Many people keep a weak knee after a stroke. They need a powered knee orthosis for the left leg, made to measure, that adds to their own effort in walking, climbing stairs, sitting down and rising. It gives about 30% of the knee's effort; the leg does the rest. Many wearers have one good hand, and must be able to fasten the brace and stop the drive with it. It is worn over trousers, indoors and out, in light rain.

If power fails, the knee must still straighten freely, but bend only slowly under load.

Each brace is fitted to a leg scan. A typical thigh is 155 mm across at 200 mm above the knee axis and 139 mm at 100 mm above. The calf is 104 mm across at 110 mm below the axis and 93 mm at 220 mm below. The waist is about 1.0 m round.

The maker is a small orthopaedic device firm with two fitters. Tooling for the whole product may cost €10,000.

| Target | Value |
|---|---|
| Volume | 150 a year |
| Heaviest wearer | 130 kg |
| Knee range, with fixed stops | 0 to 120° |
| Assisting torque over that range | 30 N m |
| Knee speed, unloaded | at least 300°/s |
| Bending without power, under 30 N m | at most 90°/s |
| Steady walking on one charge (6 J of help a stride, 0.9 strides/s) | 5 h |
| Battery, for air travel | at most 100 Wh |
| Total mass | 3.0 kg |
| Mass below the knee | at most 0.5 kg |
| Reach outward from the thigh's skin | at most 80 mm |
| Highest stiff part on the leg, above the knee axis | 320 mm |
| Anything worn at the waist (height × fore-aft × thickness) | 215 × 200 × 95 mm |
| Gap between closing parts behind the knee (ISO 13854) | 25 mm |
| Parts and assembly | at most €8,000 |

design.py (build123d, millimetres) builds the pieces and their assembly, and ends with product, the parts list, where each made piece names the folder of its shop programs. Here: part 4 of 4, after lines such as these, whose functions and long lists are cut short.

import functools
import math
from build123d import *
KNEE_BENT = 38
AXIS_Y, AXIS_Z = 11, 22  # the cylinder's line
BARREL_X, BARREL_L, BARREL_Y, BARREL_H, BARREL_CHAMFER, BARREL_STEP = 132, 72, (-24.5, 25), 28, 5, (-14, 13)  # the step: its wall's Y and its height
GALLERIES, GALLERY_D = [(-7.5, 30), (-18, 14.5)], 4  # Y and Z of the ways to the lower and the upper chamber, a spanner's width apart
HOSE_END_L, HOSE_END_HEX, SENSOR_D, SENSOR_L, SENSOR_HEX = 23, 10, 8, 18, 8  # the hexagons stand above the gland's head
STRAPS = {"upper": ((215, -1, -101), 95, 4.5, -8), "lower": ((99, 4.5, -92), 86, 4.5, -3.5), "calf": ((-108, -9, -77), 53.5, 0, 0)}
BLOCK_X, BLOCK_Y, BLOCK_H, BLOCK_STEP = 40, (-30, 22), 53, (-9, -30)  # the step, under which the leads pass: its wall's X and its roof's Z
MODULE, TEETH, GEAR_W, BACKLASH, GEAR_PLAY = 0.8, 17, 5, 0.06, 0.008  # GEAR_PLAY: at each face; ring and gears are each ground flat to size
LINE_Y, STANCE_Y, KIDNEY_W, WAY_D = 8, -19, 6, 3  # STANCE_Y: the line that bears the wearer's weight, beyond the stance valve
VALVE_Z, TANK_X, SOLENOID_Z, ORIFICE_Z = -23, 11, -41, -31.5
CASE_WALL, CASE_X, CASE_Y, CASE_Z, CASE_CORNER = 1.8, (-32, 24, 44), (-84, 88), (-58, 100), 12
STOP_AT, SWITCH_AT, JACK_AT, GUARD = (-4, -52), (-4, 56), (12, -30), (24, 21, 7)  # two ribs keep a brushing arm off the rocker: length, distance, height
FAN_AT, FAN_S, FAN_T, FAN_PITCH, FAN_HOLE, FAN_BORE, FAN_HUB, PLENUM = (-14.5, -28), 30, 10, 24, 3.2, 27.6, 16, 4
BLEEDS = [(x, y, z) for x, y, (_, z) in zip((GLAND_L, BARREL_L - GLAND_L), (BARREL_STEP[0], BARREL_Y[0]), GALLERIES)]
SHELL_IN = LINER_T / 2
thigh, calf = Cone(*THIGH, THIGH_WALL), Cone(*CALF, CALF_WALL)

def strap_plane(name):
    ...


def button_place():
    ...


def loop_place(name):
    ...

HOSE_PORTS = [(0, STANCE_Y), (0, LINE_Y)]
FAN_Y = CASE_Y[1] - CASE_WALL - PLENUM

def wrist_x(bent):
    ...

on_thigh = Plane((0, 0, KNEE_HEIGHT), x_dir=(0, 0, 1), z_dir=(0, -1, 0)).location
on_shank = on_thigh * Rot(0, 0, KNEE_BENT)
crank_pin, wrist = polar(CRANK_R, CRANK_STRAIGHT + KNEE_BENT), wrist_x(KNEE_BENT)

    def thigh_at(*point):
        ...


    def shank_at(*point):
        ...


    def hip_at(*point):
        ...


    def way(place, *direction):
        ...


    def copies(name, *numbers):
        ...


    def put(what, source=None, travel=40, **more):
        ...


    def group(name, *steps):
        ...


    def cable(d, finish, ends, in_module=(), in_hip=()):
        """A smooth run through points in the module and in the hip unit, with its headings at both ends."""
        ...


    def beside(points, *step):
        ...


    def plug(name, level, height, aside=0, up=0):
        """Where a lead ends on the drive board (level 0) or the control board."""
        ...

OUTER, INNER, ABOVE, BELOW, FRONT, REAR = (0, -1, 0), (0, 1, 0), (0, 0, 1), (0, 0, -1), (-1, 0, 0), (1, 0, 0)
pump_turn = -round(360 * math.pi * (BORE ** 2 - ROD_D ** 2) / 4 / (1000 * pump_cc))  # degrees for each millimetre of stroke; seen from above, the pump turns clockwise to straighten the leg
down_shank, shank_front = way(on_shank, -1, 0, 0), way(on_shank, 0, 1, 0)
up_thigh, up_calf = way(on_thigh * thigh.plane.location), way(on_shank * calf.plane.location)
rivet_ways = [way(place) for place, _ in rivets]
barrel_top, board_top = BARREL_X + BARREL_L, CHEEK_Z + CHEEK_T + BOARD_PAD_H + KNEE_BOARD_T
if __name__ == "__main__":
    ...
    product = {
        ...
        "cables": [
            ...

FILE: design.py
            *[cable(1, colour, (FRONT, INNER), in_hip=[*beside([(FAN_AT[0] - 8, FAN_Y - FAN_T, FAN_AT[1] - 13), (-23, 45, -48), (-20.5, -10, -48.5), (-20, -35, -49), (-11, -49, -37.5), (-10, -42.5, -29.5)], k, 0, -k),
                                                       plug("fan", 0, 4.2, k)]) for k, colour in ((0.6, "black rubber"), (-0.6, "red rubber"))],  # fan leads
            *[cable(1.6, "red rubber", (BELOW, INNER), in_hip=[(SWITCH_AT[0] + k, SWITCH_AT[1], 83), *beside([(-6.5, 51, 75), (-8.5, 41, 78), (-14, 39.5, 91.5), (-14, 26, 95.5), (-13, -6.5, 94), (-17.5, -32, 92),
                                                               (-17.5, -56, 89.5), (-9, -68.5, 89.5), (-8, -72, 79.5)], k, k, 0), plug("switch", 0, 4.2, 1.25 * k)]) for k in (-1, 1)],  # switch leads
            *[cable(1.2, "yellow rubber", (BELOW, INNER), in_hip=beside([(*STOP_AT, 80), (-6, -54, 75), (-11.5, -57.5, 74.5), plug("stop", 0, 4.2)], 0, k, 0)) for k in (-2.1, -0.7, 0.7, 2.1)],  # stop leads
            cable(2, "black rubber", (REAR, INNER), in_hip=[(JACK_AT[0], CASE_Y[0] + 13, JACK_AT[1]), (8.5, -64, -28.5), (-1.5, -64.5, -25), plug("charge", 0, 7)]),  # charging lead
        ],
        # Glands, the rod's studs and all screws in metal go in with threadlocker; each lead is plugged in as its piece goes in
        # The pump is run in both ways up to 120 bar on a rig with filtered oil, then opened and flushed, before its valves go in
        "order": [
            put("Chassis-1"),
            put(["Needle cup-1", "Needle cage-1"], OUTER),
            put([*copies("Cheek dowel", 2), "Thrust ring-1"], OUTER),
            group("connecting rod", put("Connecting rod-1"), put(copies("Rod bush", 2), OUTER, 20)),
            group("crank", put("Crankshaft-1"), put("@connecting rod", ABOVE, 30), put("Crank pin-1", OUTER, 30)),
            put("@crank", OUTER, 60),
            group("piston", put("Piston-1"), put("Piston seal-1", BELOW, 20), put("Guide ring-1", ABOVE, 70), put("Piston rod-1", BELOW, 20)),
            *[group(f"gland {k}", put(f"Gland-{k}"), put(f"Rod seal-{k}", inside, 20), put(f"Gland bush-{k}", inside, 20), put(f"Wiper-{k}", outside, 20), put(f"Gland O-ring-{k}", inside, 20))
              for k, inside, outside in ((1, ABOVE, BELOW), (2, BELOW, ABOVE))],
            group("cylinder",
                  put("Cylinder barrel-1"), put(copies("Pressure sensor", 2), BELOW, 20), put(copies("Hose end", 2), ABOVE, 20),
                  put("@piston", BELOW, 130), put("@gland 1", BELOW, 80), put("@gland 2", ABOVE, 70),
                  put(copies("Bleed ring", 2), REAR, 20), put(copies("Bleed screw", 2), REAR, 20), put("Seat ring-1", BELOW, 20), put("Crosshead-1", BELOW, 20)),
            put("@cylinder", path=[(0, 0, 16), (0, -60, 0)]),  # let down into the guide, and slid onto the connecting rod's eye
            put(copies("Barrel dowel", 2), INNER, 20), put("Horn screw-1", ABOVE, 25), put(copies("Barrel screw", 3), INNER), put("Wrist pin-1", OUTER, 30),
            group("cheek", put("Cheek-1"), put(["Bearing outer ring-1", "Bearing inner ring-1"], INNER, 20)),
            put("@cheek", OUTER), put(copies("Cheek screw", 2), OUTER),
            put("Magnet holder-1", OUTER, 20), put("Angle magnet-1", OUTER, 20), put("Knee board-1", OUTER, 20), put(copies("Knee board screw", 2), OUTER, 20), put(["Cable tie-1", "Lug tie-1"], in_place="tied"),
            group("pump cover", put("Pump cover-1"), put([*copies("Pump bush", 3, 4), "Pump O-ring-2"], BELOW, 20), put("Shaft seal-1", ABOVE, 20), put("Seal circlip-1", ABOVE, 20),
                  put("Bleed ring-3", OUTER, 20), put("Bleed screw-3", OUTER, 20)),
            group("motor", put("Motor bracket-1"), put(["Motor stator-1", "Motor rotor-1"], ABOVE), put(copies("Motor screw", 3), BELOW, 20)),
            group("pump",
                  put("Manifold-1"), put("Orifice-1", FRONT, 30), put("Expander plug-1", OUTER, 20), put(copies("Expander plug", 2, 3), FRONT, 20),
                  put([*copies("Pump bush", 2), *copies("Pump dowel", 2), "Pump O-ring-1"], ABOVE, 30), put("Pump ring-1", ABOVE, 20),
                  put("Pump drive gear-1", ABOVE, 20), put("Pump idler gear-1", ABOVE, 20), put("@pump cover", ABOVE), put(copies("Pump screw", 4), ABOVE),
                  put(copies("Check valve", 2), OUTER, 30), put(copies("Relief valve", 2), INNER, 30), put("Stance valve-1", FRONT), put("Bypass valve-1", REAR), put("Accumulator-1", REAR, 20),
                  put("Coupling-1", ABOVE, 20), put("@motor", ABOVE, 60), put(copies("Bracket screw", 2), REAR, 20), put(copies("Bracket screw", 3, 4), FRONT, 20),
                  put(copies("Coupling screw", 2), OUTER, 20)),
            group("hip unit",
                  put("Hip case-1"), put([*copies("Case insert", 4), *copies("Board insert", 6), *copies("Stay insert", 2)], OUTER, 60), put(["Belt insert-1", *copies("Hip pad", 2)], INNER, 20),
                  put(["Buckle socket-1", "Buckle plug-1"], FRONT), put("Belt-1", in_place="threaded"), put("Belt screw-1", INNER, 20),
                  put(["Fan frame-1", "Fan rotor-1"], OUTER, 60), put(copies("Fan screw", 2), REAR, 20),
                  put("Drive board-1", OUTER, 60), put([*copies("Standoff", 4), *copies("Board screw", 5, 6)], OUTER, 60), put("Control board-1", OUTER), put(copies("Board screw", 4), OUTER),
                  put("@pump", OUTER, 70), put(copies("Manifold screw", 3), BELOW, 20), put(copies("Stay screw", 2), OUTER, 60), put("Fill coupler-1", BELOW, 20), put(copies("Hose end", 3, 4), BELOW, 20),
                  put("Charge socket-1", FRONT, 20), put("Socket nut-1", REAR, 12), put("Socket cap-1", FRONT, 15), put(["Power switch-1", "Stop button-1"], ABOVE, 30), put("Stop button nut-1", path=[(0, 0, -19), (0, -50, 0)]),
                  put("Grommet-1", OUTER, 20), put("Cable clip-1", OUTER, 20), put("Clip screw-1", OUTER, 20),
                  put("Battery-1", OUTER, 70), put(["Battery pad-1", "Lid gasket-1"], OUTER, 20)),
            put("@hip unit", ABOVE, 100),
            # With module and hip case still open the hoses are coupled. The circuit is drawn empty of air and filled with filtered oil through the coupler under the case, and bled at its three screws
            put("Hip lid-1", OUTER), put(copies("Lid screw", 4), OUTER), put("Light pipe-1", OUTER),
            group("cover", put("Module cover-1"), put(copies("Cover insert", 3), INNER, 20), put("Top cap-1", INNER, 50)),
            put("@cover", OUTER, 70), put("Side screw-1", REAR, 30), put("Cap saddle-1", INNER), put("Back cover-1", INNER),
            put([*copies("Long cover screw", 3), "Short cover screw-1"], INNER),
            group("calf", put("Output bar-1"), put("Knee lever-1", OUTER, 20), put(copies("Lever dowel", 2), OUTER, 20), put("Lever screw-1", OUTER, 20),
                  put("Calf shell-1", down_shank, 120), put(copies("Bar screw", 3), INNER, 20),
                  put("Strap loop-3", way(on_shank * loop_place("calf")), 20), put("Calf strap-1", in_place="threaded"), put("Rivet washer-9", rivet_ways[8], 20), put("Calf rivet-1", rivet_ways[8], 20),
                  put("Calf strap tab-1", shank_front, 20), put("Calf liner-1", up_calf, 200)),
            put("@calf", INNER), put("Axle cap-1", INNER, 20), put("Axle screw-1", INNER, 25),
            group("thigh cuff", put("Thigh shell-1"), *[step for k, name in enumerate(("Upper", "Lower")) for step in (
                put(f"Strap loop-{k + 1}", way(on_thigh * loop_place(name.lower())), 20), put(f"{name} loop keeper-1", in_place="threaded"),
                put(copies("Rivet washer", 4 * k + 3, 4 * k + 4), rivet_ways[4 * k + 2], 20), put(copies("Keeper rivet", 2 * k + 1, 2 * k + 2), rivet_ways[4 * k + 2], 20),
                put(f"{name} strap-1", in_place="threaded"),
                put(copies("Rivet washer", 4 * k + 1, 4 * k + 2), rivet_ways[4 * k], 20), put(copies("Strap rivet", 2 * k + 1, 2 * k + 2), rivet_ways[4 * k], 20),
                put(f"{name} strap tab-1", FRONT, 20))], put("Liner button-1", way(on_thigh * button_place()), 15)),
            put("@thigh cuff", INNER), put(copies("Anchor plate", 2), INNER), put(copies("Shell screw", 4), INNER), put("Thigh liner-1", up_thigh, 260),
        ],
        "show": [{"move": {"knee": bent - KNEE_BENT, "pump": round(pump_turn * (wrist_x(bent) - wrist))}, "seconds": seconds}
                 for bent, seconds in ((65, 0.4), (3, 0.5), (18, 0.3), (5, 0.4), (65, 0.5), (3, 0.5), (105, 1.4), (0, 1.4), (KNEE_BENT, 0.6))],
        "stands": False,
        "mounted": ["Thigh shell-1"],  # strapped to the wearer
        "spec": {
            "grams": 3000, "volts": 28.8, "run_hours": 5,
            "flows": [
                *[{"of": "oil", "bar": 125, "bore": 3, "in": thigh_at(barrel_top + HOSE_END_L - 2, *gallery), "out": thigh_at(BARREL_X + x, AXIS_Y - 6, z)} for gallery, (x, _, z) in zip(GALLERIES, BLEEDS)],
                *[{"of": "oil", "bar": 125, "bore": 3, "in": hip_at(*start), "out": hip_at(*end)} for start, end in (
                    ((0, LINE_Y, -GEAR_W / 2), (*HOSE_PORTS[1], 2 - BLOCK_H - HOSE_END_L)), ((0, -LINE_Y, -GEAR_W / 2), (0, -LINE_Y, SOLENOID_Z)), ((0, STANCE_Y, ORIFICE_Z), (*HOSE_PORTS[0], 2 - BLOCK_H - HOSE_END_L)))],
            ],
            "loads": [{"joint": "knee", "newton_metres": 30}, {"on": "Calf shell-1", "newtons": 230, "way": way(on_shank, 0, -1, 0), "at": shank_at(*calf.rolled(*calf.unrolled(90, 0), SHELL_IN))},
                      {"on": "Lower strap-1", "newtons": 530, "way": FRONT, "at": thigh_at(*strap_plane("lower").from_local_coords((0, -STRAPS["lower"][1], 0)))},
                      {"in": "Cylinder barrel-1", "bar": 125}, {"in": "Manifold-1", "bar": 125}],
        },
    }
